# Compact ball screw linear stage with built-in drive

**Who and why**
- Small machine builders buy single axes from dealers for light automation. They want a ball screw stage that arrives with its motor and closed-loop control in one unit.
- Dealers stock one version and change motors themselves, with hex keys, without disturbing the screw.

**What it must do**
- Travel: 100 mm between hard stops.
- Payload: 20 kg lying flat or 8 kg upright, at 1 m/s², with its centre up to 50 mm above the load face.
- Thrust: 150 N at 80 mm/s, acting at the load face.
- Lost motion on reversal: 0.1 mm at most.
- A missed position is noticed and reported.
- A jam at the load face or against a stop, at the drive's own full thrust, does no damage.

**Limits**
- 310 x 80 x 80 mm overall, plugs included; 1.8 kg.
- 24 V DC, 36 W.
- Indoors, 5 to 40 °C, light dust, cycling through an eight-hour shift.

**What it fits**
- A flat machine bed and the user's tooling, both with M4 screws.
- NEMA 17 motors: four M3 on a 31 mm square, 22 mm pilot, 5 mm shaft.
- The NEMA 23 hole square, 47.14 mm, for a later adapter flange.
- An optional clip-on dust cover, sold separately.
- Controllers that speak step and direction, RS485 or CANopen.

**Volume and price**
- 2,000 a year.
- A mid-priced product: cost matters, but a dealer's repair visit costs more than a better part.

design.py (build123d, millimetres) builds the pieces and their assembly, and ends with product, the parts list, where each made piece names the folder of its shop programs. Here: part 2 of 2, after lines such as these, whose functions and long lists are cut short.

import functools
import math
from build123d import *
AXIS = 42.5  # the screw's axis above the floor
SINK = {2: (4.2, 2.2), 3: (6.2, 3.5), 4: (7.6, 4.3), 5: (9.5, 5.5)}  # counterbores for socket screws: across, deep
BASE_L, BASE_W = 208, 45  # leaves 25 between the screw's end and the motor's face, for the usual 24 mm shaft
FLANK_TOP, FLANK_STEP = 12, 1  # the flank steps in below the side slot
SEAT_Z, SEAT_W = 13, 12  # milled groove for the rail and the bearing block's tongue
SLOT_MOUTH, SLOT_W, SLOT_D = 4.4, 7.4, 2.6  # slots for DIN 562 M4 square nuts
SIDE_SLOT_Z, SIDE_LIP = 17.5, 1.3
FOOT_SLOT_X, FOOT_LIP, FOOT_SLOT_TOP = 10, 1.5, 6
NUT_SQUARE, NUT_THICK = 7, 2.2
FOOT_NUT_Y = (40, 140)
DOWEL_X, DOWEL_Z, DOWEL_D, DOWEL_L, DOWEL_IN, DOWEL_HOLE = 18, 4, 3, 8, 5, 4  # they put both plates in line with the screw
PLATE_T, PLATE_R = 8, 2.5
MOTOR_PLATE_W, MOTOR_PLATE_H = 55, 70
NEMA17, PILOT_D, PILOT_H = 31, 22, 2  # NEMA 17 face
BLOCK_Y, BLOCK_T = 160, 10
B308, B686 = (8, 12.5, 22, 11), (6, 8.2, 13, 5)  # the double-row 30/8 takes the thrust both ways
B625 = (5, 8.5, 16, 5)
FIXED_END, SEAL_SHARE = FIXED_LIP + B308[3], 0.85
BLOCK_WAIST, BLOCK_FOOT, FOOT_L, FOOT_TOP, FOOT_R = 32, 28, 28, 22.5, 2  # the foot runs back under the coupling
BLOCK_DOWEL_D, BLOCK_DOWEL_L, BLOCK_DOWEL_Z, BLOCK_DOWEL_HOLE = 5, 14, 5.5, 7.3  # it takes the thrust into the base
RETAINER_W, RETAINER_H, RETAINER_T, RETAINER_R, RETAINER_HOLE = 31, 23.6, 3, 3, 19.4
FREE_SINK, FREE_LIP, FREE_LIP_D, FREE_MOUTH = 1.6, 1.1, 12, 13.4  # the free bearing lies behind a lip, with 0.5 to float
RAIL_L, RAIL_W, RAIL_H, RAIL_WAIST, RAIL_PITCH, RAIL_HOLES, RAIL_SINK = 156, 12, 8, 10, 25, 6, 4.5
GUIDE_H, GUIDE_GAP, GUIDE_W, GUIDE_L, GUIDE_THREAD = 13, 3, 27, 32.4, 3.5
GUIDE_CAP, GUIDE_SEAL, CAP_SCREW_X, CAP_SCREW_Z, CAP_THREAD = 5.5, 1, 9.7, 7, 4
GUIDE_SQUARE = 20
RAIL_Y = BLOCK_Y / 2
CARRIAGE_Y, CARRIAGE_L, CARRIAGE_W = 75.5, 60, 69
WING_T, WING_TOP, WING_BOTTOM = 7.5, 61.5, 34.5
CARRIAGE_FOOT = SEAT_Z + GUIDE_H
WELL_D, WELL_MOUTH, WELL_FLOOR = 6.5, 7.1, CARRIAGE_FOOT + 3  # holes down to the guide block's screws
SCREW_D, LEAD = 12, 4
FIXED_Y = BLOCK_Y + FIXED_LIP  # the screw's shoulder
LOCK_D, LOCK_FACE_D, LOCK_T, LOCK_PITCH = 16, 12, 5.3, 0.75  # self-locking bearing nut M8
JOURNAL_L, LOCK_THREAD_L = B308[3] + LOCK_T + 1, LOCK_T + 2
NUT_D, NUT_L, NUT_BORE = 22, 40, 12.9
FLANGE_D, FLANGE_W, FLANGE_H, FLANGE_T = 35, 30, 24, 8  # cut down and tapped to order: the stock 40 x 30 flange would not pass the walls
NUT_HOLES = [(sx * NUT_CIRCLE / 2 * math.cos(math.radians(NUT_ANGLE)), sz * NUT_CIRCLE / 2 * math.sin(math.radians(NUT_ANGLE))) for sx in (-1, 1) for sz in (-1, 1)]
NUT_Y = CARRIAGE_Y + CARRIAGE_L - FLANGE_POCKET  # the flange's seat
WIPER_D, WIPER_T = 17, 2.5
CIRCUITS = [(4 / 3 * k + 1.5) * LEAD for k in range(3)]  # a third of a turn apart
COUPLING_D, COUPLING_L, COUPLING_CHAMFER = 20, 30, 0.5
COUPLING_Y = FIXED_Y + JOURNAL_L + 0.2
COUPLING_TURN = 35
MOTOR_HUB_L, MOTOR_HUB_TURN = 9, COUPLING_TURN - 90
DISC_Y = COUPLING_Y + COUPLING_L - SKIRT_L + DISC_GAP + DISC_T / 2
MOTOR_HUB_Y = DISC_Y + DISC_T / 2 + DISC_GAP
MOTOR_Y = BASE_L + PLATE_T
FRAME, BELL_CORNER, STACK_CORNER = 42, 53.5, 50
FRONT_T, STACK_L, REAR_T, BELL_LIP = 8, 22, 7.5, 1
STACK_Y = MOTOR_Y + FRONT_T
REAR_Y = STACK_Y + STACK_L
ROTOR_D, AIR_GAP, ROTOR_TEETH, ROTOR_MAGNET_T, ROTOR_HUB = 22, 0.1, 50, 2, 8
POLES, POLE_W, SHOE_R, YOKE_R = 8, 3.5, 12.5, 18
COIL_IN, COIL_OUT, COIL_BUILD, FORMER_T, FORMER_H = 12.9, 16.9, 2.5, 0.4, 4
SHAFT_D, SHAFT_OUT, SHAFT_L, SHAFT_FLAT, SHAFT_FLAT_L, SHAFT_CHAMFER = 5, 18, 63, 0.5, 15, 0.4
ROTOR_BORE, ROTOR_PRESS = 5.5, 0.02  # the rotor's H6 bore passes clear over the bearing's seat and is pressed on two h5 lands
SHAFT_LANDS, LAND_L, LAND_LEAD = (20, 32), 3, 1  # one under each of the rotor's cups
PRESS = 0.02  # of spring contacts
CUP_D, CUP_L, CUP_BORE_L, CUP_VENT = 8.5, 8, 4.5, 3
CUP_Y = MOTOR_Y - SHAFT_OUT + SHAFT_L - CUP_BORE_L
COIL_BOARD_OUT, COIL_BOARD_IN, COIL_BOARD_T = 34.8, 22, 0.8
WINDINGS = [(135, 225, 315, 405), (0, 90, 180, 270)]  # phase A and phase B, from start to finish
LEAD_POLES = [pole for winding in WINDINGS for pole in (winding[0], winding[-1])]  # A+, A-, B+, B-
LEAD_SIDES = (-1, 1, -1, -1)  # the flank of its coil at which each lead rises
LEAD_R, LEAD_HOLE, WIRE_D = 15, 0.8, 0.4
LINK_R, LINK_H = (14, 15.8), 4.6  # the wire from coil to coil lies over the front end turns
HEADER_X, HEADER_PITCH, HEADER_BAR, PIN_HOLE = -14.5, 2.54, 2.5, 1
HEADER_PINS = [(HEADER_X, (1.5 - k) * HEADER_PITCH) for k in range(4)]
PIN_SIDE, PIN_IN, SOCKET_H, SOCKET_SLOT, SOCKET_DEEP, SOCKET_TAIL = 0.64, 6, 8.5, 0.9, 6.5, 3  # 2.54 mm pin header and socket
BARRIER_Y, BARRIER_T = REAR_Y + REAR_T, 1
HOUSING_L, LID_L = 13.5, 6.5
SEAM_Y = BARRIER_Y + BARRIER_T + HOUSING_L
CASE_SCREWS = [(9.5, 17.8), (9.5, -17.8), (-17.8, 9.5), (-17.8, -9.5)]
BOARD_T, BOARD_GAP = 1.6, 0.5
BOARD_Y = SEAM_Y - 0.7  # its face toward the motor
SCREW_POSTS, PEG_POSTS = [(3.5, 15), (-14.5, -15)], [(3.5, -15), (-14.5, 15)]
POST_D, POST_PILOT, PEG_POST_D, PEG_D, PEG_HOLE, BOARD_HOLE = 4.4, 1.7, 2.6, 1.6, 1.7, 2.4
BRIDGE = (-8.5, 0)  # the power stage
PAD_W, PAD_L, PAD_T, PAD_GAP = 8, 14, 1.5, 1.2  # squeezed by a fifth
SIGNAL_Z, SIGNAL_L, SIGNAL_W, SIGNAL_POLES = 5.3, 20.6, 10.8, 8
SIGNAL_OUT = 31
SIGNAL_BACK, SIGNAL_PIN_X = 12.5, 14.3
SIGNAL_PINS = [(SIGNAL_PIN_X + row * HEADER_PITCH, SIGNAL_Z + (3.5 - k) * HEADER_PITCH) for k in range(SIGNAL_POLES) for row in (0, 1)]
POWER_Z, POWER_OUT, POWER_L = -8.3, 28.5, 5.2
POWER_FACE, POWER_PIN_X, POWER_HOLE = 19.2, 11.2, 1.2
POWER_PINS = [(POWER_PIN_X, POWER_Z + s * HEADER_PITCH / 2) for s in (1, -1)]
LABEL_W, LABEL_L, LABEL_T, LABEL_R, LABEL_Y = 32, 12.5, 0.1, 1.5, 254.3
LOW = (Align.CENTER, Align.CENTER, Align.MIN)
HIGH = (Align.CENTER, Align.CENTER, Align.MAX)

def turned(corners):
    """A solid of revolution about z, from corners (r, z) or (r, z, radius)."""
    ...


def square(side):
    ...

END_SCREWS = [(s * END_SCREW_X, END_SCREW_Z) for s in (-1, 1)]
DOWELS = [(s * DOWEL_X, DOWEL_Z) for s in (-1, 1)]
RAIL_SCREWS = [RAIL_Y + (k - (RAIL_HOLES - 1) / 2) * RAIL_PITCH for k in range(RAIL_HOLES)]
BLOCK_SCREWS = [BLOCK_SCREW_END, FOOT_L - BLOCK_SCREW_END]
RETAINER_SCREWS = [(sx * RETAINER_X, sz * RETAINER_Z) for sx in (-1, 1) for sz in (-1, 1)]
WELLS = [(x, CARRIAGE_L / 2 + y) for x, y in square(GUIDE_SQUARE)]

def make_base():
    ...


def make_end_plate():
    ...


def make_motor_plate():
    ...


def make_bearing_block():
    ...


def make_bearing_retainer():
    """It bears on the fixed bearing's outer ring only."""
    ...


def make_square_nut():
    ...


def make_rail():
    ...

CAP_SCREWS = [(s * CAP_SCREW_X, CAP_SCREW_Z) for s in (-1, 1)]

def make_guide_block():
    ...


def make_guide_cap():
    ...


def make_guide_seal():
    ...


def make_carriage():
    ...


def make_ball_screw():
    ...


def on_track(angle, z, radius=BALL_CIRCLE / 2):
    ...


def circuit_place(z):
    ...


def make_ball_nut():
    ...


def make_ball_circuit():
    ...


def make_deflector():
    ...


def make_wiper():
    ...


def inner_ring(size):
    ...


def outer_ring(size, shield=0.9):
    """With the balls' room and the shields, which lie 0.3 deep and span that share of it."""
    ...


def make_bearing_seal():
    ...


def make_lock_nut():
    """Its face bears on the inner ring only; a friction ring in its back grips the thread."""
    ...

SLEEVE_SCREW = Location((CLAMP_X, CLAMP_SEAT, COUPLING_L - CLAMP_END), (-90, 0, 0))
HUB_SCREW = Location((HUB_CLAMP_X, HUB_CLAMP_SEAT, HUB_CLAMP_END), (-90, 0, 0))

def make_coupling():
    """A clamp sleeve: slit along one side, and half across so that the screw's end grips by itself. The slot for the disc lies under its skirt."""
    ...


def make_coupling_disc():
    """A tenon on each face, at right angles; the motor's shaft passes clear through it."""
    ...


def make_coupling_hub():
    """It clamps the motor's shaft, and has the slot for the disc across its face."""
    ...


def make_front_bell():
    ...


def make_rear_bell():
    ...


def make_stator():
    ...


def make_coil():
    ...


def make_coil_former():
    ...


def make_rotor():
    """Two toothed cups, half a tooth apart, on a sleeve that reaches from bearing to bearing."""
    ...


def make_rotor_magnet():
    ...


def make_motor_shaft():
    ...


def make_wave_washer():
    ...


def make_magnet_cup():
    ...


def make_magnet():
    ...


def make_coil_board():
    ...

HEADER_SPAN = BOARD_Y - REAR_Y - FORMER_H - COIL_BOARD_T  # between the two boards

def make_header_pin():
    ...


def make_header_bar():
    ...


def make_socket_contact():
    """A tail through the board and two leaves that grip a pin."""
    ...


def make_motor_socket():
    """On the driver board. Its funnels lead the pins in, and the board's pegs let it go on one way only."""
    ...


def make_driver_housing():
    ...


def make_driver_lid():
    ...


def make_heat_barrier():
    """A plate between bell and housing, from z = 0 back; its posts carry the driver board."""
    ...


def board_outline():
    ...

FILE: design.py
def make_driver_board():
    with BuildPart() as board:
        extrude(board_outline(), amount=BOARD_T)
        for places, d in ((SCREW_POSTS, BOARD_HOLE), (PEG_POSTS, PEG_HOLE), (HEADER_PINS + SIGNAL_PINS, PIN_HOLE), (POWER_PINS, POWER_HOLE)):
            with Locations(*places):
                Hole(d / 2)
    return board.part


def make_gap_pad():
    with BuildPart() as pad:
        Box(PAD_W, PAD_L, PAD_T, align=LOW)
    return pad.part


def slab(x0, x1, y, length, z0, z1):
    """A block from x0 to x1 and z0 to z1, centred on y."""
    return Solid.make_box(x1 - x0, length, z1 - z0, Plane((x0, y - length / 2, z0)))


def make_signal_header():
    """Plugs and headers are drawn in the board's coordinates, on z = 0."""
    with BuildPart() as header:
        add(slab(SIGNAL_BACK, FRAME / 2, SIGNAL_Z, SIGNAL_L, 0, SIGNAL_W - 2))
        add(slab(FRAME / 2 - 5, FRAME / 2, SIGNAL_Z, SIGNAL_L - 1.4, 1.4, SIGNAL_W - 2.8), mode=Mode.SUBTRACT)
        with Locations(*SIGNAL_PINS):
            Box(PIN_SIDE, PIN_SIDE, BOARD_T + 1, align=HIGH)
    return header.part


BUTTONS = [(SIGNAL_OUT - 1, SIGNAL_Z + (k - 3.5) * HEADER_PITCH, SIGNAL_W / 2 + s * 1.7) for k in range(SIGNAL_POLES) for s in (-1, 1)]
BUTTON = (2.2, 2.3, 3)


def make_signal_plug():
    with BuildPart() as plug:
        add(slab(FRAME / 2, SIGNAL_OUT, SIGNAL_Z, SIGNAL_L, 0, SIGNAL_W))
        chamfer(plug.edges().filter_by(Axis.X), 0.3)
        add(slab(FRAME / 2 - 5, FRAME / 2, SIGNAL_Z, SIGNAL_L - 1.4, 1.4, SIGNAL_W - 2.8 + 2 * PRESS))
        with Locations(*BUTTONS):
            Box(*BUTTON, align=(Align.MIN, Align.CENTER, Align.CENTER), mode=Mode.SUBTRACT)
        with Locations(*[Location((SIGNAL_OUT, y, z), (0, 90, 0)) for _, y, _ in BUTTONS[::2] for z in (1.15, SIGNAL_W - 1.15)]):  # wire entries
            Hole(0.8, 6)
    return plug.part


def make_plug_buttons():
    with BuildPart() as buttons:
        with Locations(*BUTTONS):
            Box(*BUTTON, align=(Align.MIN, Align.CENTER, Align.CENTER))
        chamfer(buttons.edges().group_by(Axis.X)[-1], 0.4)
    return buttons.part


def make_power_header():
    with BuildPart() as header:
        add(slab(POWER_FACE - 9.2, POWER_FACE, POWER_Z, POWER_L + 1.4, 0, 7.25))
        add(slab(POWER_FACE - 6.5, POWER_FACE, POWER_Z, POWER_L, 0.9, 6.3), mode=Mode.SUBTRACT)
        with Locations(*POWER_PINS):
            Box(0.8, 0.8, BOARD_T + 1, align=HIGH)
    return header.part


def make_power_plug():
    with BuildPart() as plug:
        add(slab(POWER_FACE, POWER_OUT, POWER_Z, POWER_L, 0, SIGNAL_W))
        chamfer(plug.edges().filter_by(Axis.X), 0.3)
        add(slab(POWER_FACE - 6.5, POWER_FACE, POWER_Z, POWER_L, 0.9, 6.3 + 2 * PRESS))
        with Locations(*[(POWER_OUT - 3.5, y, SIGNAL_W) for _, y in POWER_PINS]):  # terminal screws
            Hole(1, 1.5)
            Box(1.8, 0.4, 4, mode=Mode.SUBTRACT)
        with Locations(*[(POWER_OUT, y, 3.5) for _, y in POWER_PINS]):  # wire entries
            Box(10, 1.8, 3.4, mode=Mode.SUBTRACT)
    return plug.part


def make_label():
    with BuildPart() as label:
        with BuildSketch():
            RectangleRounded(LABEL_W, LABEL_L, LABEL_R)
        extrude(amount=LABEL_T)
    return label.part


# Fasteners

def socket_screw(d, length):
    head, key = {2: (3.8, 1.5), 2.5: (4.5, 2), 3: (5.5, 2.5), 4: (7, 3), 5: (8.5, 4)}[d]
    with BuildPart() as screw:
        add(turned([(0, -length), (0.38 * d, -length), (d / 2, 0.12 * d - length), (d / 2, 0), (head / 2, 0), (head / 2, 0.9 * d), (0.45 * head, d), (0, d)]))
        with BuildSketch(Plane.XY.offset(d)):
            RegularPolygon(key / 2, 6, major_radius=False)
        extrude(amount=-0.55 * d, mode=Mode.SUBTRACT)
    return screw.part


def make_board_screw():
    with BuildPart() as screw:
        add(turned([(0, -6.5), (0.2, -6.5), (1.1, -4.75), (1.1, 0), (2.1, 0), (2.1, 1.05), (1.4, 1.8), (0, 1.8)]))
        with Locations((0, 0, 1.8), Location((0, 0, 1.8), (0, 0, 90))):
            Box(2.2, 0.5, 1.9, mode=Mode.SUBTRACT)
    return screw.part


def make_dowel(d=DOWEL_D, length=DOWEL_L):
    with BuildPart() as dowel:
        Cylinder(d / 2, length, align=LOW)
        chamfer(dowel.edges().filter_by(GeomType.CIRCLE), d / 10)
    return dowel.part


def fore(y, x=0, up=0):
    """A place at or beside the screw's axis, with z toward the free end."""
    return Location((x, y, AXIS + up), (90, 0, 0))


def aft(y, x=0, up=0):
    """The same, with z toward the motor's rear."""
    return Location((x, y, AXIS + up), (-90, 0, 0))


if __name__ == "__main__":
    m4x12, m3x10, m3x8, m3x6, m3x30, m3x50 = [socket_screw(*size) for size in ((4, 12), (3, 10), (3, 8), (3, 6), (3, 30), (3, 50))]
    m5x16, m25x8, m2x25, m2x10 = [socket_screw(*size) for size in ((5, 16), (2.5, 8), (2, 25), (2, 10))]
    board_screw, dowel, square_nut = make_board_screw(), make_dowel(), make_square_nut()
    guide_cap, guide_seal, circuit, deflector, wiper = make_guide_cap(), make_guide_seal(), make_ball_circuit(), make_deflector(), make_wiper()
    coil, former, header_pin, header_bar = make_coil(), make_coil_former(), make_header_pin(), make_header_bar()
    bearing_seal, wave_washer, socket_contact = make_bearing_seal(), make_wave_washer(), make_socket_contact()
    motor_inner, motor_outer = inner_ring(B625), outer_ring(B625)
    guide_y = CARRIAGE_Y + CARRIAGE_L / 2
    side_nut_x = BASE_W / 2 - FLANK_STEP - SIDE_LIP - NUT_THICK
    coupling_at = fore(COUPLING_Y + COUPLING_L) * Rot(0, 0, COUPLING_TURN)
    hub_at = fore(MOTOR_HUB_Y + MOTOR_HUB_L) * Rot(0, 0, MOTOR_HUB_TURN)
    motor_bearings = [fore(STACK_Y), aft(REAR_Y)]
    free_y = FREE_SINK - PLATE_T + B686[3]

    assembly = Compound(children=[
        Location((0, 0, 0)) * make_base(),  # Base-1
        Location((0, -PLATE_T, 0)) * make_end_plate(),  # End plate-1
        Location((0, BASE_L, 0)) * make_motor_plate(),  # Motor plate-1
        Location((0, BLOCK_Y, 0)) * make_bearing_block(),  # Bearing block-1
        *[place(y, x, z - AXIS) * dowel for place, y in ((fore, DOWEL_IN), (aft, BASE_L - DOWEL_IN)) for x, z in DOWELS],  # Dowel
        *[place(y, x, z - AXIS) * m4x12 for place, y in ((fore, SINK[4][1] - PLATE_T), (aft, MOTOR_Y - SINK[4][1])) for x, z in END_SCREWS],  # Plate screw
        *[Location((0, BLOCK_Y + y, SINK[5][1]), (180, 0, 0)) * m5x16 for y in BLOCK_SCREWS],  # Block screw
        Location((0, BLOCK_Y + FOOT_L / 2, BLOCK_DOWEL_Z)) * make_dowel(BLOCK_DOWEL_D, BLOCK_DOWEL_L),  # Block dowel-1
        *[Location((side_nut_x, BASE_L - (k + 0.5) * (NUT_SQUARE + 0.1), SIDE_SLOT_Z - (SLOT_W - NUT_SQUARE) / 2), (0, 90, 0)) * square_nut for k in range(4)],  # Side slot nut
        *[Location((s * FOOT_SLOT_X, y, FOOT_LIP)) * square_nut for y in FOOT_NUT_Y for s in (-1, 1)],  # Foot slot nut
        Location((0, RAIL_Y, SEAT_Z)) * make_rail(),  # Rail-1
        *[Location((0, y, SEAT_Z + RAIL_H - RAIL_SINK)) * m3x10 for y in RAIL_SCREWS],  # Rail screw
        Location((0, guide_y, SEAT_Z)) * make_guide_block(),  # Guide block-1
        *[Location((0, guide_y + s * (GUIDE_L + GUIDE_CAP) / 2, SEAT_Z)) * guide_cap for s in (-1, 1)],  # Guide end cap
        *[Location((0, guide_y + s * (GUIDE_L / 2 + GUIDE_CAP + GUIDE_SEAL / 2), SEAT_Z)) * guide_seal for s in (-1, 1)],  # Guide seal
        *[place(guide_y + s * (GUIDE_L / 2 + GUIDE_CAP + GUIDE_SEAL), x, SEAT_Z + z - AXIS) * m2x10 for place, s in ((fore, -1), (aft, 1)) for x, z in CAP_SCREWS],  # Guide cap screw
        Location((0, CARRIAGE_Y, 0)) * make_carriage(),  # Carriage-1
        *[Location((x, CARRIAGE_Y + y, WELL_FLOOR)) * m3x6 for x, y in WELLS],  # Guide screw
        fore(FIXED_Y) * Rot(0, 0, (NUT_Y - FIXED_Y) / LEAD * 360 % 360) * make_ball_screw(),  # Ball screw-1
        fore(NUT_Y) * make_ball_nut(),  # Ball nut-1
        *[fore(NUT_Y) * circuit_place(z) * circuit for z in CIRCUITS],  # Ball circuit
        *[fore(NUT_Y) * circuit_place(z) * deflector for z in CIRCUITS],  # Deflector
        *[fore(NUT_Y + FLANGE_T - z) * wiper for z in (0, NUT_L - WIPER_T)],  # Nut wiper
        *[fore(CARRIAGE_Y + SINK[3][1], x, z) * m3x50 for x, z in NUT_HOLES],  # Nut screw
        aft(FIXED_Y) * outer_ring(B308, SEAL_SHARE),  # Fixed bearing outer ring-1
        aft(FIXED_Y) * inner_ring(B308),  # Fixed bearing inner ring-1
        *[place * bearing_seal for place in (aft(FIXED_Y + 0.1), fore(BLOCK_Y + FIXED_END - 0.1))],  # Fixed bearing seal
        aft(BLOCK_Y + FIXED_END) * make_bearing_retainer(),  # Bearing retainer-1
        *[aft(BLOCK_Y + FIXED_END + RETAINER_T, x, z) * m25x8 for x, z in RETAINER_SCREWS],  # Retainer screw
        aft(BLOCK_Y + FIXED_END) * make_lock_nut(),  # Lock nut-1
        fore(free_y) * outer_ring(B686),  # Free bearing outer ring-1
        fore(free_y) * inner_ring(B686),  # Free bearing inner ring-1
        coupling_at * make_coupling(),  # Coupling-1
        fore(DISC_Y) * Rot(0, 0, COUPLING_TURN) * make_coupling_disc(),  # Coupling disc-1
        hub_at * make_coupling_hub(),  # Coupling hub-1
        *[place * m25x8 for place in (hub_at * HUB_SCREW, coupling_at * SLEEVE_SCREW)],  # Clamp screw

        *[fore(BASE_L + SINK[3][1], x, z) * m3x8 for x, z in square(NEMA17)],  # Motor screw
        fore(STACK_Y) * make_front_bell(),  # Front bell-1
        fore(REAR_Y) * make_stator(),  # Stator-1
        *[fore(STACK_Y + STACK_L / 2) * Rot(0, 0, k * 360 / POLES) * coil for k in range(POLES)],  # Stator coil
        *[place * former for place in (fore(STACK_Y), aft(REAR_Y))],  # Coil former
        fore(REAR_Y) * make_rotor(),  # Rotor-1
        fore(STACK_Y + (STACK_L + ROTOR_MAGNET_T) / 2) * make_rotor_magnet(),  # Rotor magnet-1
        fore(MOTOR_Y - SHAFT_OUT + SHAFT_L) * Rot(0, 0, MOTOR_HUB_TURN + 180) * make_motor_shaft(),  # Motor shaft-1
        *[place * motor_outer for place in motor_bearings],  # Motor bearing outer ring
        *[place * motor_inner for place in motor_bearings],  # Motor bearing inner ring
        *[place * Pos(0, 0, B625[3]) * wave_washer for place in motor_bearings],  # Wave washer
        aft(REAR_Y) * make_rear_bell(),  # Rear bell-1
        *[aft(BARRIER_Y - SINK[3][1], x, z) * m3x30 for x, z in square(NEMA17)],  # Tie screw
        fore(BOARD_Y - HEADER_SPAN) * make_coil_board(),  # Coil board-1
        *[fore(BOARD_Y, x, z) * header_pin for x, z in HEADER_PINS],  # Header pin
        *[fore(BOARD_Y - z, HEADER_X) * header_bar for z in (SOCKET_H, HEADER_SPAN - HEADER_BAR)],  # Header bar
        fore(BOARD_Y, HEADER_X) * make_motor_socket(),  # Motor socket-1
        *[fore(BOARD_Y, x, z) * socket_contact for x, z in HEADER_PINS],  # Motor socket contact
        fore(CUP_Y + CUP_L) * make_magnet_cup(),  # Magnet cup-1
        fore(CUP_Y + CUP_L) * make_magnet(),  # Encoder magnet-1
        fore(BARRIER_Y) * make_heat_barrier(),  # Heat barrier-1
        fore(SEAM_Y) * make_driver_housing(),  # Driver housing-1
        fore(BOARD_Y + BOARD_T) * make_driver_board(),  # Driver board-1
        *[aft(BOARD_Y + BOARD_T, x, z) * board_screw for x, z in SCREW_POSTS],  # Board screw
        aft(BOARD_Y + BOARD_T, *BRIDGE) * make_gap_pad(),  # Gap pad-1
        aft(SEAM_Y) * make_driver_lid(),  # Driver lid-1
        *[aft(SEAM_Y + LID_L - SINK[2][1], x, z) * m2x25 for x, z in CASE_SCREWS],  # Lid screw
        fore(BOARD_Y) * make_signal_header(),  # Signal header-1
        fore(BOARD_Y) * make_signal_plug(),  # Signal plug-1
        fore(BOARD_Y) * make_plug_buttons(),  # Signal plug buttons-1
        fore(BOARD_Y) * make_power_header(),  # Power header-1
        fore(BOARD_Y) * make_power_plug(),  # Power plug-1
        Location((0, LABEL_Y, AXIS + FRAME / 2 - 0.05)) * make_label(),  # Label-1
    ])

    def each(name, count):
        return [f"{name}-{k + 1}" for k in range(count)]

    def thread(male, d, pitch, start, end):
        return {"male": male, "d": d, "pitch": pitch, "from": list(start), "to": list(end)}

    def coil_lead(pole, side):
        """From the flank of a coil into its hole in the coil board."""
        along, across = on_track(pole, 0, 1), on_track(pole + side * 90, 0, 1)
        start, end = along * LEAD_R * 0.92 + across * (POLE_W / 2 + COIL_BUILD), on_track(pole + side * 180 / POLES, 0, LEAD_R)
        return {"d": WIRE_D, "finish": "copper", "through": [["frame", [start.X, REAR_Y + 0.6, AXIS + start.Y], [across.X, 0.6, across.Y]],
                                                             ["frame", [end.X, REAR_Y + FORMER_H + COIL_BOARD_T, AXIS + end.Y], [0, 1, 0]]]}

    def coil_link(first, second, radius):
        """From one coil of a phase to the next, over the other phase's coil between them."""
        top = FORMER_T + COIL_BUILD
        way = [(first, top, -0.6), (first + 22.5, LINK_H, 0), (first + 45, LINK_H, 0), (second - 22.5, LINK_H, 0), (second, top, 0.6)]
        places = [(on_track(angle, 0, radius), on_track(angle + 90, 0, 1), height, slope) for angle, height, slope in way]
        return {"d": WIRE_D, "finish": "copper", "through": [["frame", [at.X, STACK_Y - height, AXIS + at.Y], [ahead.X, slope, ahead.Y]] for at, ahead, height, slope in places]}

    GUIDE = "profile rail and carriage miniature 12, long, 156 long, 3.72 kN"
    SCREW_SET = "ball screw and nut 12 x 4, rolled C7, thread 161 long, ends machined, 4 kN"
    FIXED = "double-row angular contact ball bearing 30/8-2RS, 8 x 22 x 11, clearance C2, 2.6 kN static"
    STEPPER = "frameless hybrid stepper motor, wound stator and rotor, 42 x 22, 1.8 deg, 1.5 A, 2.3 ohm, 0.45 N m, rotor bore H6"
    STACKER = "board stacking pin header 1x4, 2.54 mm pitch, 3 A"
    SOCKET = "pin header, female 1x4, 2.54 mm pitch, 8.5 mm high, 3 A"
    SIGNAL = "push-in terminal plug 2x8, 2.54 mm pitch, 6 A"
    BLACK, STEEL = "black anodised", "blackened steel"
    FORE, AFT, UP, DOWN = [0, -1, 0], [0, 1, 0], [0, 0, 1], [0, 0, -1]
    guide_unit = ["Guide block-1", *each("Guide end cap", 2), *each("Guide seal", 2)]
    nut_unit = ["Ball nut-1", *each("Ball circuit", 3), *each("Deflector", 3), *each("Nut wiper", 2)]
    stator_unit = ["Stator-1", *each("Stator coil", POLES), *each("Coil former", 2)]
    bearing = lambda name, k=1: [f"{name} bearing outer ring-{k}", f"{name} bearing inner ring-{k}"]
    clamp_way = lambda turn: [-math.sin(math.radians(turn)), 0, math.cos(math.radians(turn))]
    travel = [-CARRIAGE_Y, BLOCK_Y - CARRIAGE_Y - CARRIAGE_L]

    product = {
        "name": "Ball screw linear stage with integrated closed-loop stepper",
        "yearly": 2000,
        "pieces": {
            "Base": {"folder": "base", "material": "aluminium 6063-T6", "finish": "aluminium"},
            "End plate": {"folder": "end_plate", "material": "aluminium 6061-T6", "finish": BLACK},
            "Motor plate": {"folder": "motor_plate", "material": "aluminium 6061-T6", "finish": BLACK},
            "Bearing block": {"folder": "bearing_block", "material": "aluminium 6061-T6", "finish": BLACK},
            "Carriage": {"folder": "carriage", "material": "aluminium 6063-T6", "finish": BLACK},
            "Coupling": {"folder": "coupling", "material": "aluminium 7075-T6", "finish": "aluminium"},
            "Coupling disc": {"folder": "coupling_disc", "material": "acetal (POM)", "finish": "black plastic"},
            "Coupling hub": {"folder": "coupling_hub", "material": "aluminium 7075-T6", "finish": "aluminium"},
            "Bearing retainer": {"folder": "bearing_retainer", "material": "structural steel S355", "finish": "zinc steel"},
            "Front bell": {"folder": "front_bell", "material": "aluminium A380", "finish": "black paint"},
            "Rear bell": {"folder": "rear_bell", "material": "aluminium A380", "finish": "black paint"},
            "Motor shaft": {"folder": "motor_shaft", "material": "stainless steel 303", "finish": "ground steel"},
            "Magnet cup": {"folder": "magnet_cup", "material": "brass C360", "finish": "brass"},
            "Coil board": {"folder": "coil_board", "material": "FR4", "finish": "green plastic"},
            "Heat barrier": {"folder": "heat_barrier", "material": "PBT-GF30 V0", "finish": "black plastic"},
            "Driver housing": {"folder": "driver_housing", "material": "aluminium A380", "finish": "black paint"},
            "Driver board": {"folder": "driver_board", "material": "FR4", "finish": "green plastic"},
            "Driver lid": {"folder": "driver_lid", "material": "aluminium A380", "finish": "black paint"},
            "Label": {"folder": "label", "material": "PET", "finish": "#d5d9e6 plastic"},
            "Rail": {"bought": GUIDE, "material": "bearing steel", "finish": "ground steel", "grams": 101},
            "Guide block": {"bought": GUIDE, "material": "bearing steel", "finish": "ground steel", "grams": 50,
                            "threads": [thread(False, 3, 0.5, (x, y, GUIDE_H), (x, y, GUIDE_H - GUIDE_THREAD)) for x, y in square(GUIDE_SQUARE)]
                            + [thread(False, 2, 0.4, (x, s * GUIDE_L / 2, z), (x, s * (GUIDE_L / 2 - CAP_THREAD), z)) for s in (-1, 1) for x, z in CAP_SCREWS]},
            "Guide end cap": {"bought": GUIDE, "material": "acetal", "finish": "green plastic", "grams": 1.5},
            "Guide seal": {"bought": GUIDE, "material": "rubber NBR", "finish": "red rubber", "grams": 0.3},
            "Ball screw": {"bought": SCREW_SET, "material": "bearing steel", "finish": "chrome", "grams": 128,
                           "threads": [thread(True, 8, LOCK_PITCH, (0, 0, -JOURNAL_L), (0, 0, LOCK_THREAD_L - JOURNAL_L))]},
            "Ball nut": {"bought": SCREW_SET, "material": "bearing steel", "finish": "grey steel", "grams": 85,
                         "threads": [thread(False, 3, 0.5, (x, y, 0), (x, y, -FLANGE_T)) for x, y in NUT_HOLES]},
            "Ball circuit": {"bought": SCREW_SET, "material": "bearing steel", "finish": "chrome", "grams": 0.8},
            "Deflector": {"bought": SCREW_SET, "material": "acetal", "finish": "red plastic", "grams": 0.2},
            "Nut wiper": {"bought": SCREW_SET, "material": "acetal", "finish": "black plastic", "grams": 0.4},
            "Fixed bearing outer ring": {"bought": FIXED, "material": "bearing steel", "finish": "bright steel", "grams": 13},
            "Fixed bearing inner ring": {"bought": FIXED, "material": "bearing steel", "finish": "bright steel", "grams": 6},
            "Fixed bearing seal": {"bought": FIXED, "material": "rubber NBR", "finish": "black rubber", "grams": 0.1},
            "Free bearing outer ring": {"bought": "BEARING 686", "finish": "bright steel"},
            "Free bearing inner ring": {"bought": "BEARING 686", "finish": "bright steel"},
            "Motor bearing outer ring": {"bought": "BEARING 625", "finish": "bright steel"},
            "Motor bearing inner ring": {"bought": "BEARING 625", "finish": "bright steel"},
            "Lock nut": {"bought": "self-locking bearing nut M8 x 0.75 with friction ring, 16 x 5.3", "material": "steel", "finish": "zinc steel", "grams": 4,
                         "threads": [thread(False, 8, LOCK_PITCH, (0, 0, 0), (0, 0, LOCK_T))]},
            "Wave washer": {"bought": "wave spring washer for bearing 625, 15.6 x 12.8 x 0.2, 1.6 high free, 20 N at 0.9", "material": "spring steel", "finish": "bright steel", "grams": 0.1, "flexible": True},
            "Stator": {"bought": STEPPER, "material": "laminated steel", "finish": "#33322f paint", "grams": 140},
            "Stator coil": {"bought": STEPPER, "material": "copper", "finish": "copper", "grams": 4.5},
            "Coil former": {"bought": STEPPER, "material": "PA6-GF30", "finish": "white plastic", "grams": 0.6},
            "Rotor": {"bought": STEPPER, "material": "laminated steel", "finish": "ground steel", "grams": 50},
            "Rotor magnet": {"bought": STEPPER, "material": "neodymium magnet", "finish": "nickel", "grams": 3.6},
            "Encoder magnet": {"bought": "MAGNET 6x2.5"},  # magnetised across its diameter
            "Header pin": {"bought": STACKER, "material": "brass, gold flash", "finish": "gold", "grams": 0.05},
            "Header bar": {"bought": STACKER, "material": "PBT-GF30", "finish": "black plastic", "grams": 0.1},
            "Motor socket": {"bought": SOCKET, "material": "PBT-GF30", "finish": "black plastic", "grams": 0.25},
            "Motor socket contact": {"bought": SOCKET, "material": "phosphor bronze, gold flash", "finish": "gold", "grams": 0.01},
            "Gap pad": {"bought": "thermal gap pad 8 x 14 x 1.5, soft, 3 W/mK, one side adhesive", "material": "silicone", "finish": "blue rubber", "grams": 0.4},
            "Signal header": {"bought": "board socket for terminal plug 2x8, 2.54 mm pitch, angled, 6 A", "material": "PA6-GF30 V0", "finish": "black plastic", "grams": 2.5},
            "Signal plug": {"bought": SIGNAL, "material": "PA6 V0", "finish": "black plastic", "grams": 4.5},
            "Signal plug buttons": {"bought": SIGNAL, "material": "PBT-GF30 V0", "finish": "#f59a0c plastic", "grams": 0.4},
            "Power header": {"bought": "board socket for terminal plug 1x2, 2.54 mm pitch, angled, 6 A", "material": "PA6-GF30 V0", "finish": "black plastic", "grams": 0.7},
            "Power plug": {"bought": "screw terminal plug 1x2, 2.54 mm pitch, 24 V 6 A", "material": "PA6 V0", "finish": "black plastic", "grams": 1.6},
            **{name: {"bought": "square nut DIN 562 M4", "material": "steel", "finish": "zinc steel", "grams": 0.65, "threads": [thread(False, 4, 0.7, (0, 0, 0), (0, 0, NUT_THICK))]}
               for name in ("Side slot nut", "Foot slot nut")},
            "Dowel": {"bought": "ISO2338 3x8"},
            "Plate screw": {"bought": "ISO4762 M4x12", "finish": STEEL},
            "Block dowel": {"bought": "ISO2338 5x14"},
            "Block screw": {"bought": "ISO4762 M5x16", "finish": STEEL},
            "Retainer screw": {"bought": "ISO4762 M2.5x8", "finish": STEEL},
            "Rail screw": {"bought": "ISO4762 M3x10", "finish": STEEL},
            "Guide cap screw": {"bought": "ISO4762 M2x10", "finish": "stainless steel"},
            "Guide screw": {"bought": "ISO4762 M3x6", "finish": STEEL},
            "Nut screw": {"bought": "ISO4762 M3x50", "finish": STEEL},
            "Clamp screw": {"bought": "ISO4762 M2.5x8", "finish": STEEL},
            "Motor screw": {"bought": "ISO4762 M3x8", "finish": STEEL},
            "Tie screw": {"bought": "ISO4762 M3x30", "finish": STEEL},
            "Lid screw": {"bought": "ISO4762 M2x25", "finish": STEEL},
            "Board screw": {"bought": "TAPPING 2.2x6.5"},
        },
        "bodies": {
            "frame": ["Base-1"],
            "carriage": ["Carriage-1", *guide_unit, *nut_unit, *each("Guide cap screw", 4), *each("Guide screw", 4), *each("Nut screw", 4)],
            "spindle": ["Ball screw-1", "Fixed bearing inner ring-1", "Lock nut-1", "Free bearing inner ring-1",
                        "Coupling-1", "Coupling disc-1", "Coupling hub-1", *each("Clamp screw", 2),
                        "Motor shaft-1", "Rotor-1", "Rotor magnet-1", *each("Motor bearing inner ring", 2), "Magnet cup-1", "Encoder magnet-1"],
        },
        "joins": [
            *[[dowel_copy, "Base-1", "press"] for dowel_copy in [*each("Dowel", 4), "Block dowel-1"]],
            ["Fixed bearing outer ring-1", "Bearing block-1", "press"],
            ["Free bearing inner ring-1", "Ball screw-1", "press"],
            ["Coupling-1", "Ball screw-1", "clamp"],
            ["Coupling hub-1", "Motor shaft-1", "clamp"],
            ["Rotor-1", "Motor shaft-1", "press"],
            *[[ring_copy, "Motor shaft-1", "press"] for ring_copy in each("Motor bearing inner ring", 2)],
            ["Magnet cup-1", "Motor shaft-1", "glue"],  # retaining compound
            ["Encoder magnet-1", "Magnet cup-1", "glue"],
            ["Coil board-1", "Coil former-2", "glue"],
            *[[pin, "Coil board-1", "solder"] for pin in each("Header pin", 4)],
            *[[contact, "Driver board-1", "solder"] for contact in each("Motor socket contact", 4)],
            ["Signal header-1", "Driver board-1", "solder"],
            ["Power header-1", "Driver board-1", "solder"],
            ["Signal plug-1", "Signal header-1", "press"],  # both plugs hold by their spring contacts and pull out by hand
            ["Power plug-1", "Power header-1", "press"],
            ["Gap pad-1", "Driver lid-1", "glue"],
            ["Label-1", "Rear bell-1", "glue"],  # it sticks to the driver housing as well
            *[[nut, "Base-1", "rests"] for nut in each("Side slot nut", 4) + each("Foot slot nut", 4)],  # they slide in their slots, shut in by the plates
        ],
        "joints": [
            {"name": "travel", "type": "slide", "on": "frame", "moves": "carriage", "at": [0, guide_y, CARRIAGE_FOOT], "axis": AFT, "range": travel},
            {"name": "screw", "type": "hinge", "on": "frame", "moves": "spindle", "at": [0, FIXED_Y + B308[3] / 2, AXIS], "axis": AFT},
        ],
        "stops": [{"joint": "travel", "at": travel[0], "between": ["Carriage-1", "End plate-1"]},
                  {"joint": "travel", "at": travel[1], "between": ["Carriage-1", "Bearing block-1"]}],
        "couples": [{"follows": "screw", "drive": "travel", "ratio": -360 / LEAD, "between": ["Ball screw-1", "Ball nut-1"], "unit": True}],
        # 0.45 N m on a 4 mm lead at 90% gives 635 N at stall; 1,200 rpm is 80 mm/s, where 150 N takes 0.11 N m.
        # 20 kg flat or 8 kg upright, at 1 m/s2. The user's machine guards the open screw. There is no brake yet: upright, the load sinks without power.
        # Before release, a power-off brake must go on the screw itself. Until then the user's machine
        # must hold the load, by a counterweight or a brake that the alarm output switches through a relay.
        "drives": [{"joint": "travel", "by": ["Stator-1", "Rotor-1"], "rated": 150, "peak": 635, "speed": 80, "brake": False}],
        "tools": [{"on": "Carriage-1", "at": [0, guide_y, WING_TOP], "payload_kg": 20}],
        "carries": [{"on": ["Carriage-1"], "newtons": 200}],
        # Rails: 24 V, 3 A from an outside supply on the power plug (6 A), through fuse F1 and the polarity switch Q1; the outside stop relay cuts it.
        #        3.3 V, 0.2 A from the step-down converter U2, for controller, angle sensor, fast couplers and both bus transceivers.
        # Motor phases A and B, 1.5 A (2.1 A peak): the two bridges of U3 (3 A), socket and pin header (3 A), coil board, the four leads below.
        # The current follows the load. At the full 1.5 A U3 loses 2.3 W and stands 25 K above the lid, which would in time reach about 77 C in a 25 C room.
        # By a thermistor on the driver board the controller lowers the limit, to 0.5 A at least, and keeps the case below 65 C; short braking is exempt.
        # Braking: Q1 lets it flow back to the supply. Above 28 V the controller raises the phase current, and the windings burn up to 10 W.
        # Encoder: absolute angle sensor U5 on the driver board, facing the magnet, read by SPI; no cable. No brake and no fan.
        # Step and direction (200 kHz), enable and two limit inputs, all 5 to 24 V; alarm (24 V, 10 mA), RS485 (through the suppressor D9) and CAN: signal plug.
        # Outside wiring ends at the two plugs.
        "cables": [*[coil_lead(pole, side) for pole, side in zip(LEAD_POLES, LEAD_SIDES)],
                   *[coil_link(first, second, radius) for winding, radius in zip(WINDINGS, LINK_R) for first, second in zip(winding, winding[1:])]],
        # Rail and carriage are pushed against the +x flank of groove and guide block while their screws are tightened. Dowels and the tongue put both
        # plates and the bearing block in line, and the coupling's disc takes up what is left between motor and screw.
        # Only the nut is set: its screws are tightened with the carriage at the bearing block.
        # All metric screws take medium thread locker; M5 are tightened to 4 N m, M4 to 3, the coupling's M2.5 to 1.2, the retainer's to 0.3.
        "order": [
            {"put": ["Base-1"]},
            {"put": ["Dowel-1", "Dowel-2"], "from": FORE, "travel": 10},
            {"put": ["Dowel-3", "Dowel-4"], "from": AFT, "travel": 10},
            *[{"put": [f"Side slot nut-{k}"], "from": AFT, "travel": 35} for k in (4, 3, 2, 1)],
            {"put": ["Foot slot nut-1", "Foot slot nut-2"], "from": FORE, "travel": 50},
            {"put": ["Foot slot nut-3", "Foot slot nut-4"], "from": AFT, "travel": 75},
            {"put": ["Rail-1"], "from": UP, "travel": 35},
            {"put": each("Rail screw", RAIL_HOLES), "from": UP, "travel": 40},
            {"group": "guide block", "steps": [  # it comes from its maker with the cap screws in
                {"put": guide_unit},
                {"put": ["Guide cap screw-1", "Guide cap screw-2"], "from": FORE, "travel": 12},
                {"put": ["Guide cap screw-3", "Guide cap screw-4"], "from": AFT, "travel": 12}]},
            {"put": ["@guide block"], "from": FORE, "travel": 140},
            {"put": ["Carriage-1"], "from": UP, "travel": 25},
            {"put": each("Guide screw", 4), "from": UP, "travel": 40},
            {"group": "screw set", "steps": [
                {"put": ["Bearing block-1"]},
                {"put": [*bearing("Fixed"), *each("Fixed bearing seal", 2)], "from": AFT, "travel": 30},
                {"put": ["Bearing retainer-1"], "from": AFT, "travel": 20},
                {"put": each("Retainer screw", 4), "from": AFT, "travel": 25},
                {"put": ["Ball screw-1", *nut_unit], "from": FORE, "travel": 35},
                {"put": ["Lock nut-1"], "from": AFT, "travel": 20}]},
            {"put": ["@screw set"], "from": AFT, "travel": 220},
            {"put": ["Block dowel-1"], "from": DOWN, "travel": 25},
            {"put": each("Block screw", 2), "from": DOWN, "travel": 25},
            {"put": each("Nut screw", 4), "from": FORE, "travel": 140},
            {"put": bearing("Free"), "from": FORE, "travel": 10},
            {"put": ["End plate-1"], "from": FORE, "travel": 12},
            {"put": ["Plate screw-1", "Plate screw-2"], "from": FORE, "travel": 20},
            {"put": ["Coupling-1"], "from": AFT, "travel": 30},
            {"put": ["Coupling disc-1"], "from": AFT, "travel": 15},
            {"group": "driver board", "steps": [
                {"put": ["Driver board-1"]},
                {"put": ["Motor socket-1", *each("Motor socket contact", 4)], "from": FORE, "travel": 6},
                {"put": ["Signal header-1"], "from": FORE, "travel": 6},
                {"put": ["Power header-1"], "from": FORE, "travel": 14}]},
            {"group": "lid", "steps": [
                {"put": ["Driver lid-1"]},
                {"put": ["Gap pad-1"], "from": FORE, "travel": 6}]},
            {"group": "rotor", "steps": [
                {"put": ["Motor shaft-1"]},
                {"put": ["Rotor-1", "Rotor magnet-1"], "from": AFT, "travel": 42},
                {"put": bearing("Motor", 1), "from": FORE, "travel": 32},
                {"put": bearing("Motor", 2), "from": AFT, "travel": 20}]},
            {"group": "coil board", "steps": [  # the pins are soldered while both faces are open
                {"put": ["Coil board-1"]},
                {"put": [*each("Header pin", 4), *each("Header bar", 2)], "from": AFT, "travel": 5}]},
            {"group": "stator", "steps": [  # the board goes on to the former's pegs; the four leads are soldered on its open rear face
                {"put": stator_unit},
                {"put": ["@coil board"], "from": AFT, "travel": 5}]},
            {"group": "motor", "steps": [
                {"put": ["Front bell-1"]},
                {"put": ["Wave washer-1"], "from": AFT, "travel": 10},
                {"put": ["@rotor"], "from": AFT, "travel": 35},
                {"put": ["@stator"], "from": AFT, "travel": 45},
                {"put": ["Wave washer-2"], "from": AFT, "travel": 22},
                {"put": ["Rear bell-1"], "from": AFT, "travel": 28},
                {"put": each("Tie screw", 4), "from": AFT, "travel": 40},
                {"put": ["Heat barrier-1"], "from": AFT, "travel": 20},
                {"put": ["Magnet cup-1"], "from": AFT, "travel": 16},
                {"put": ["Encoder magnet-1"], "from": AFT, "travel": 10},
                {"put": ["Driver housing-1"], "from": AFT, "travel": 18},
                {"put": ["@driver board"], "from": AFT, "travel": 15},
                {"put": each("Board screw", 2), "from": AFT, "travel": 10},
                {"put": ["@lid"], "from": AFT, "travel": 8},
                {"put": each("Lid screw", 4), "from": AFT, "travel": 30},
                {"put": ["Coupling hub-1"], "from": FORE, "travel": 20},  # against a 1 mm gauge on the pilot's face
                {"put": ["Clamp screw-1"], "from": clamp_way(MOTOR_HUB_TURN), "travel": 35},
                {"put": ["Motor plate-1"], "from": FORE, "travel": 25},
                {"put": each("Motor screw", 4), "from": FORE, "travel": 28}]},
            {"put": ["@motor"], "from": AFT, "travel": 25},
            {"put": ["Plate screw-3", "Plate screw-4"], "from": AFT, "travel": 20},
            {"put": ["Clamp screw-2"], "from": clamp_way(COUPLING_TURN), "travel": 35},  # with the sleeve slid up to the disc and drawn back by both gaps
            {"put": ["Signal plug-1", "Signal plug buttons-1"], "from": [1, 0, 0], "travel": 22},
            {"put": ["Power plug-1"], "from": [1, 0, 0], "travel": 24},
            {"put": ["Label-1"], "from": UP, "travel": 10},
        ],
        "show": [{"move": {"travel": travel[0] + 1}, "seconds": 1.6}, {"move": {"travel": travel[1] - 1}, "seconds": 2},
                 {"move": {"travel": -40}, "seconds": 1.4}, {"move": {"travel": 0}, "seconds": 1}],
        "tolerances": {"Motor shaft": {"features": [{"at": [(ROTOR_BORE + ROTOR_PRESS) / 2, 0, z], "size": "h5"} for z in SHAFT_LANDS]}},
        "spec": {
            "size": [282.5, CARRIAGE_W, MOTOR_PLATE_H],
            "grams": 1600,
            "volts": 24, "watts": 36,
            "loads": [{"on": "Carriage-1", "newtons": 635, "way": AFT, "at": [0, guide_y, WING_TOP]}],
            "mates": [["Motor plate-1", "NEMA 17"], ["Carriage-1", "M4"]],
        },
    }
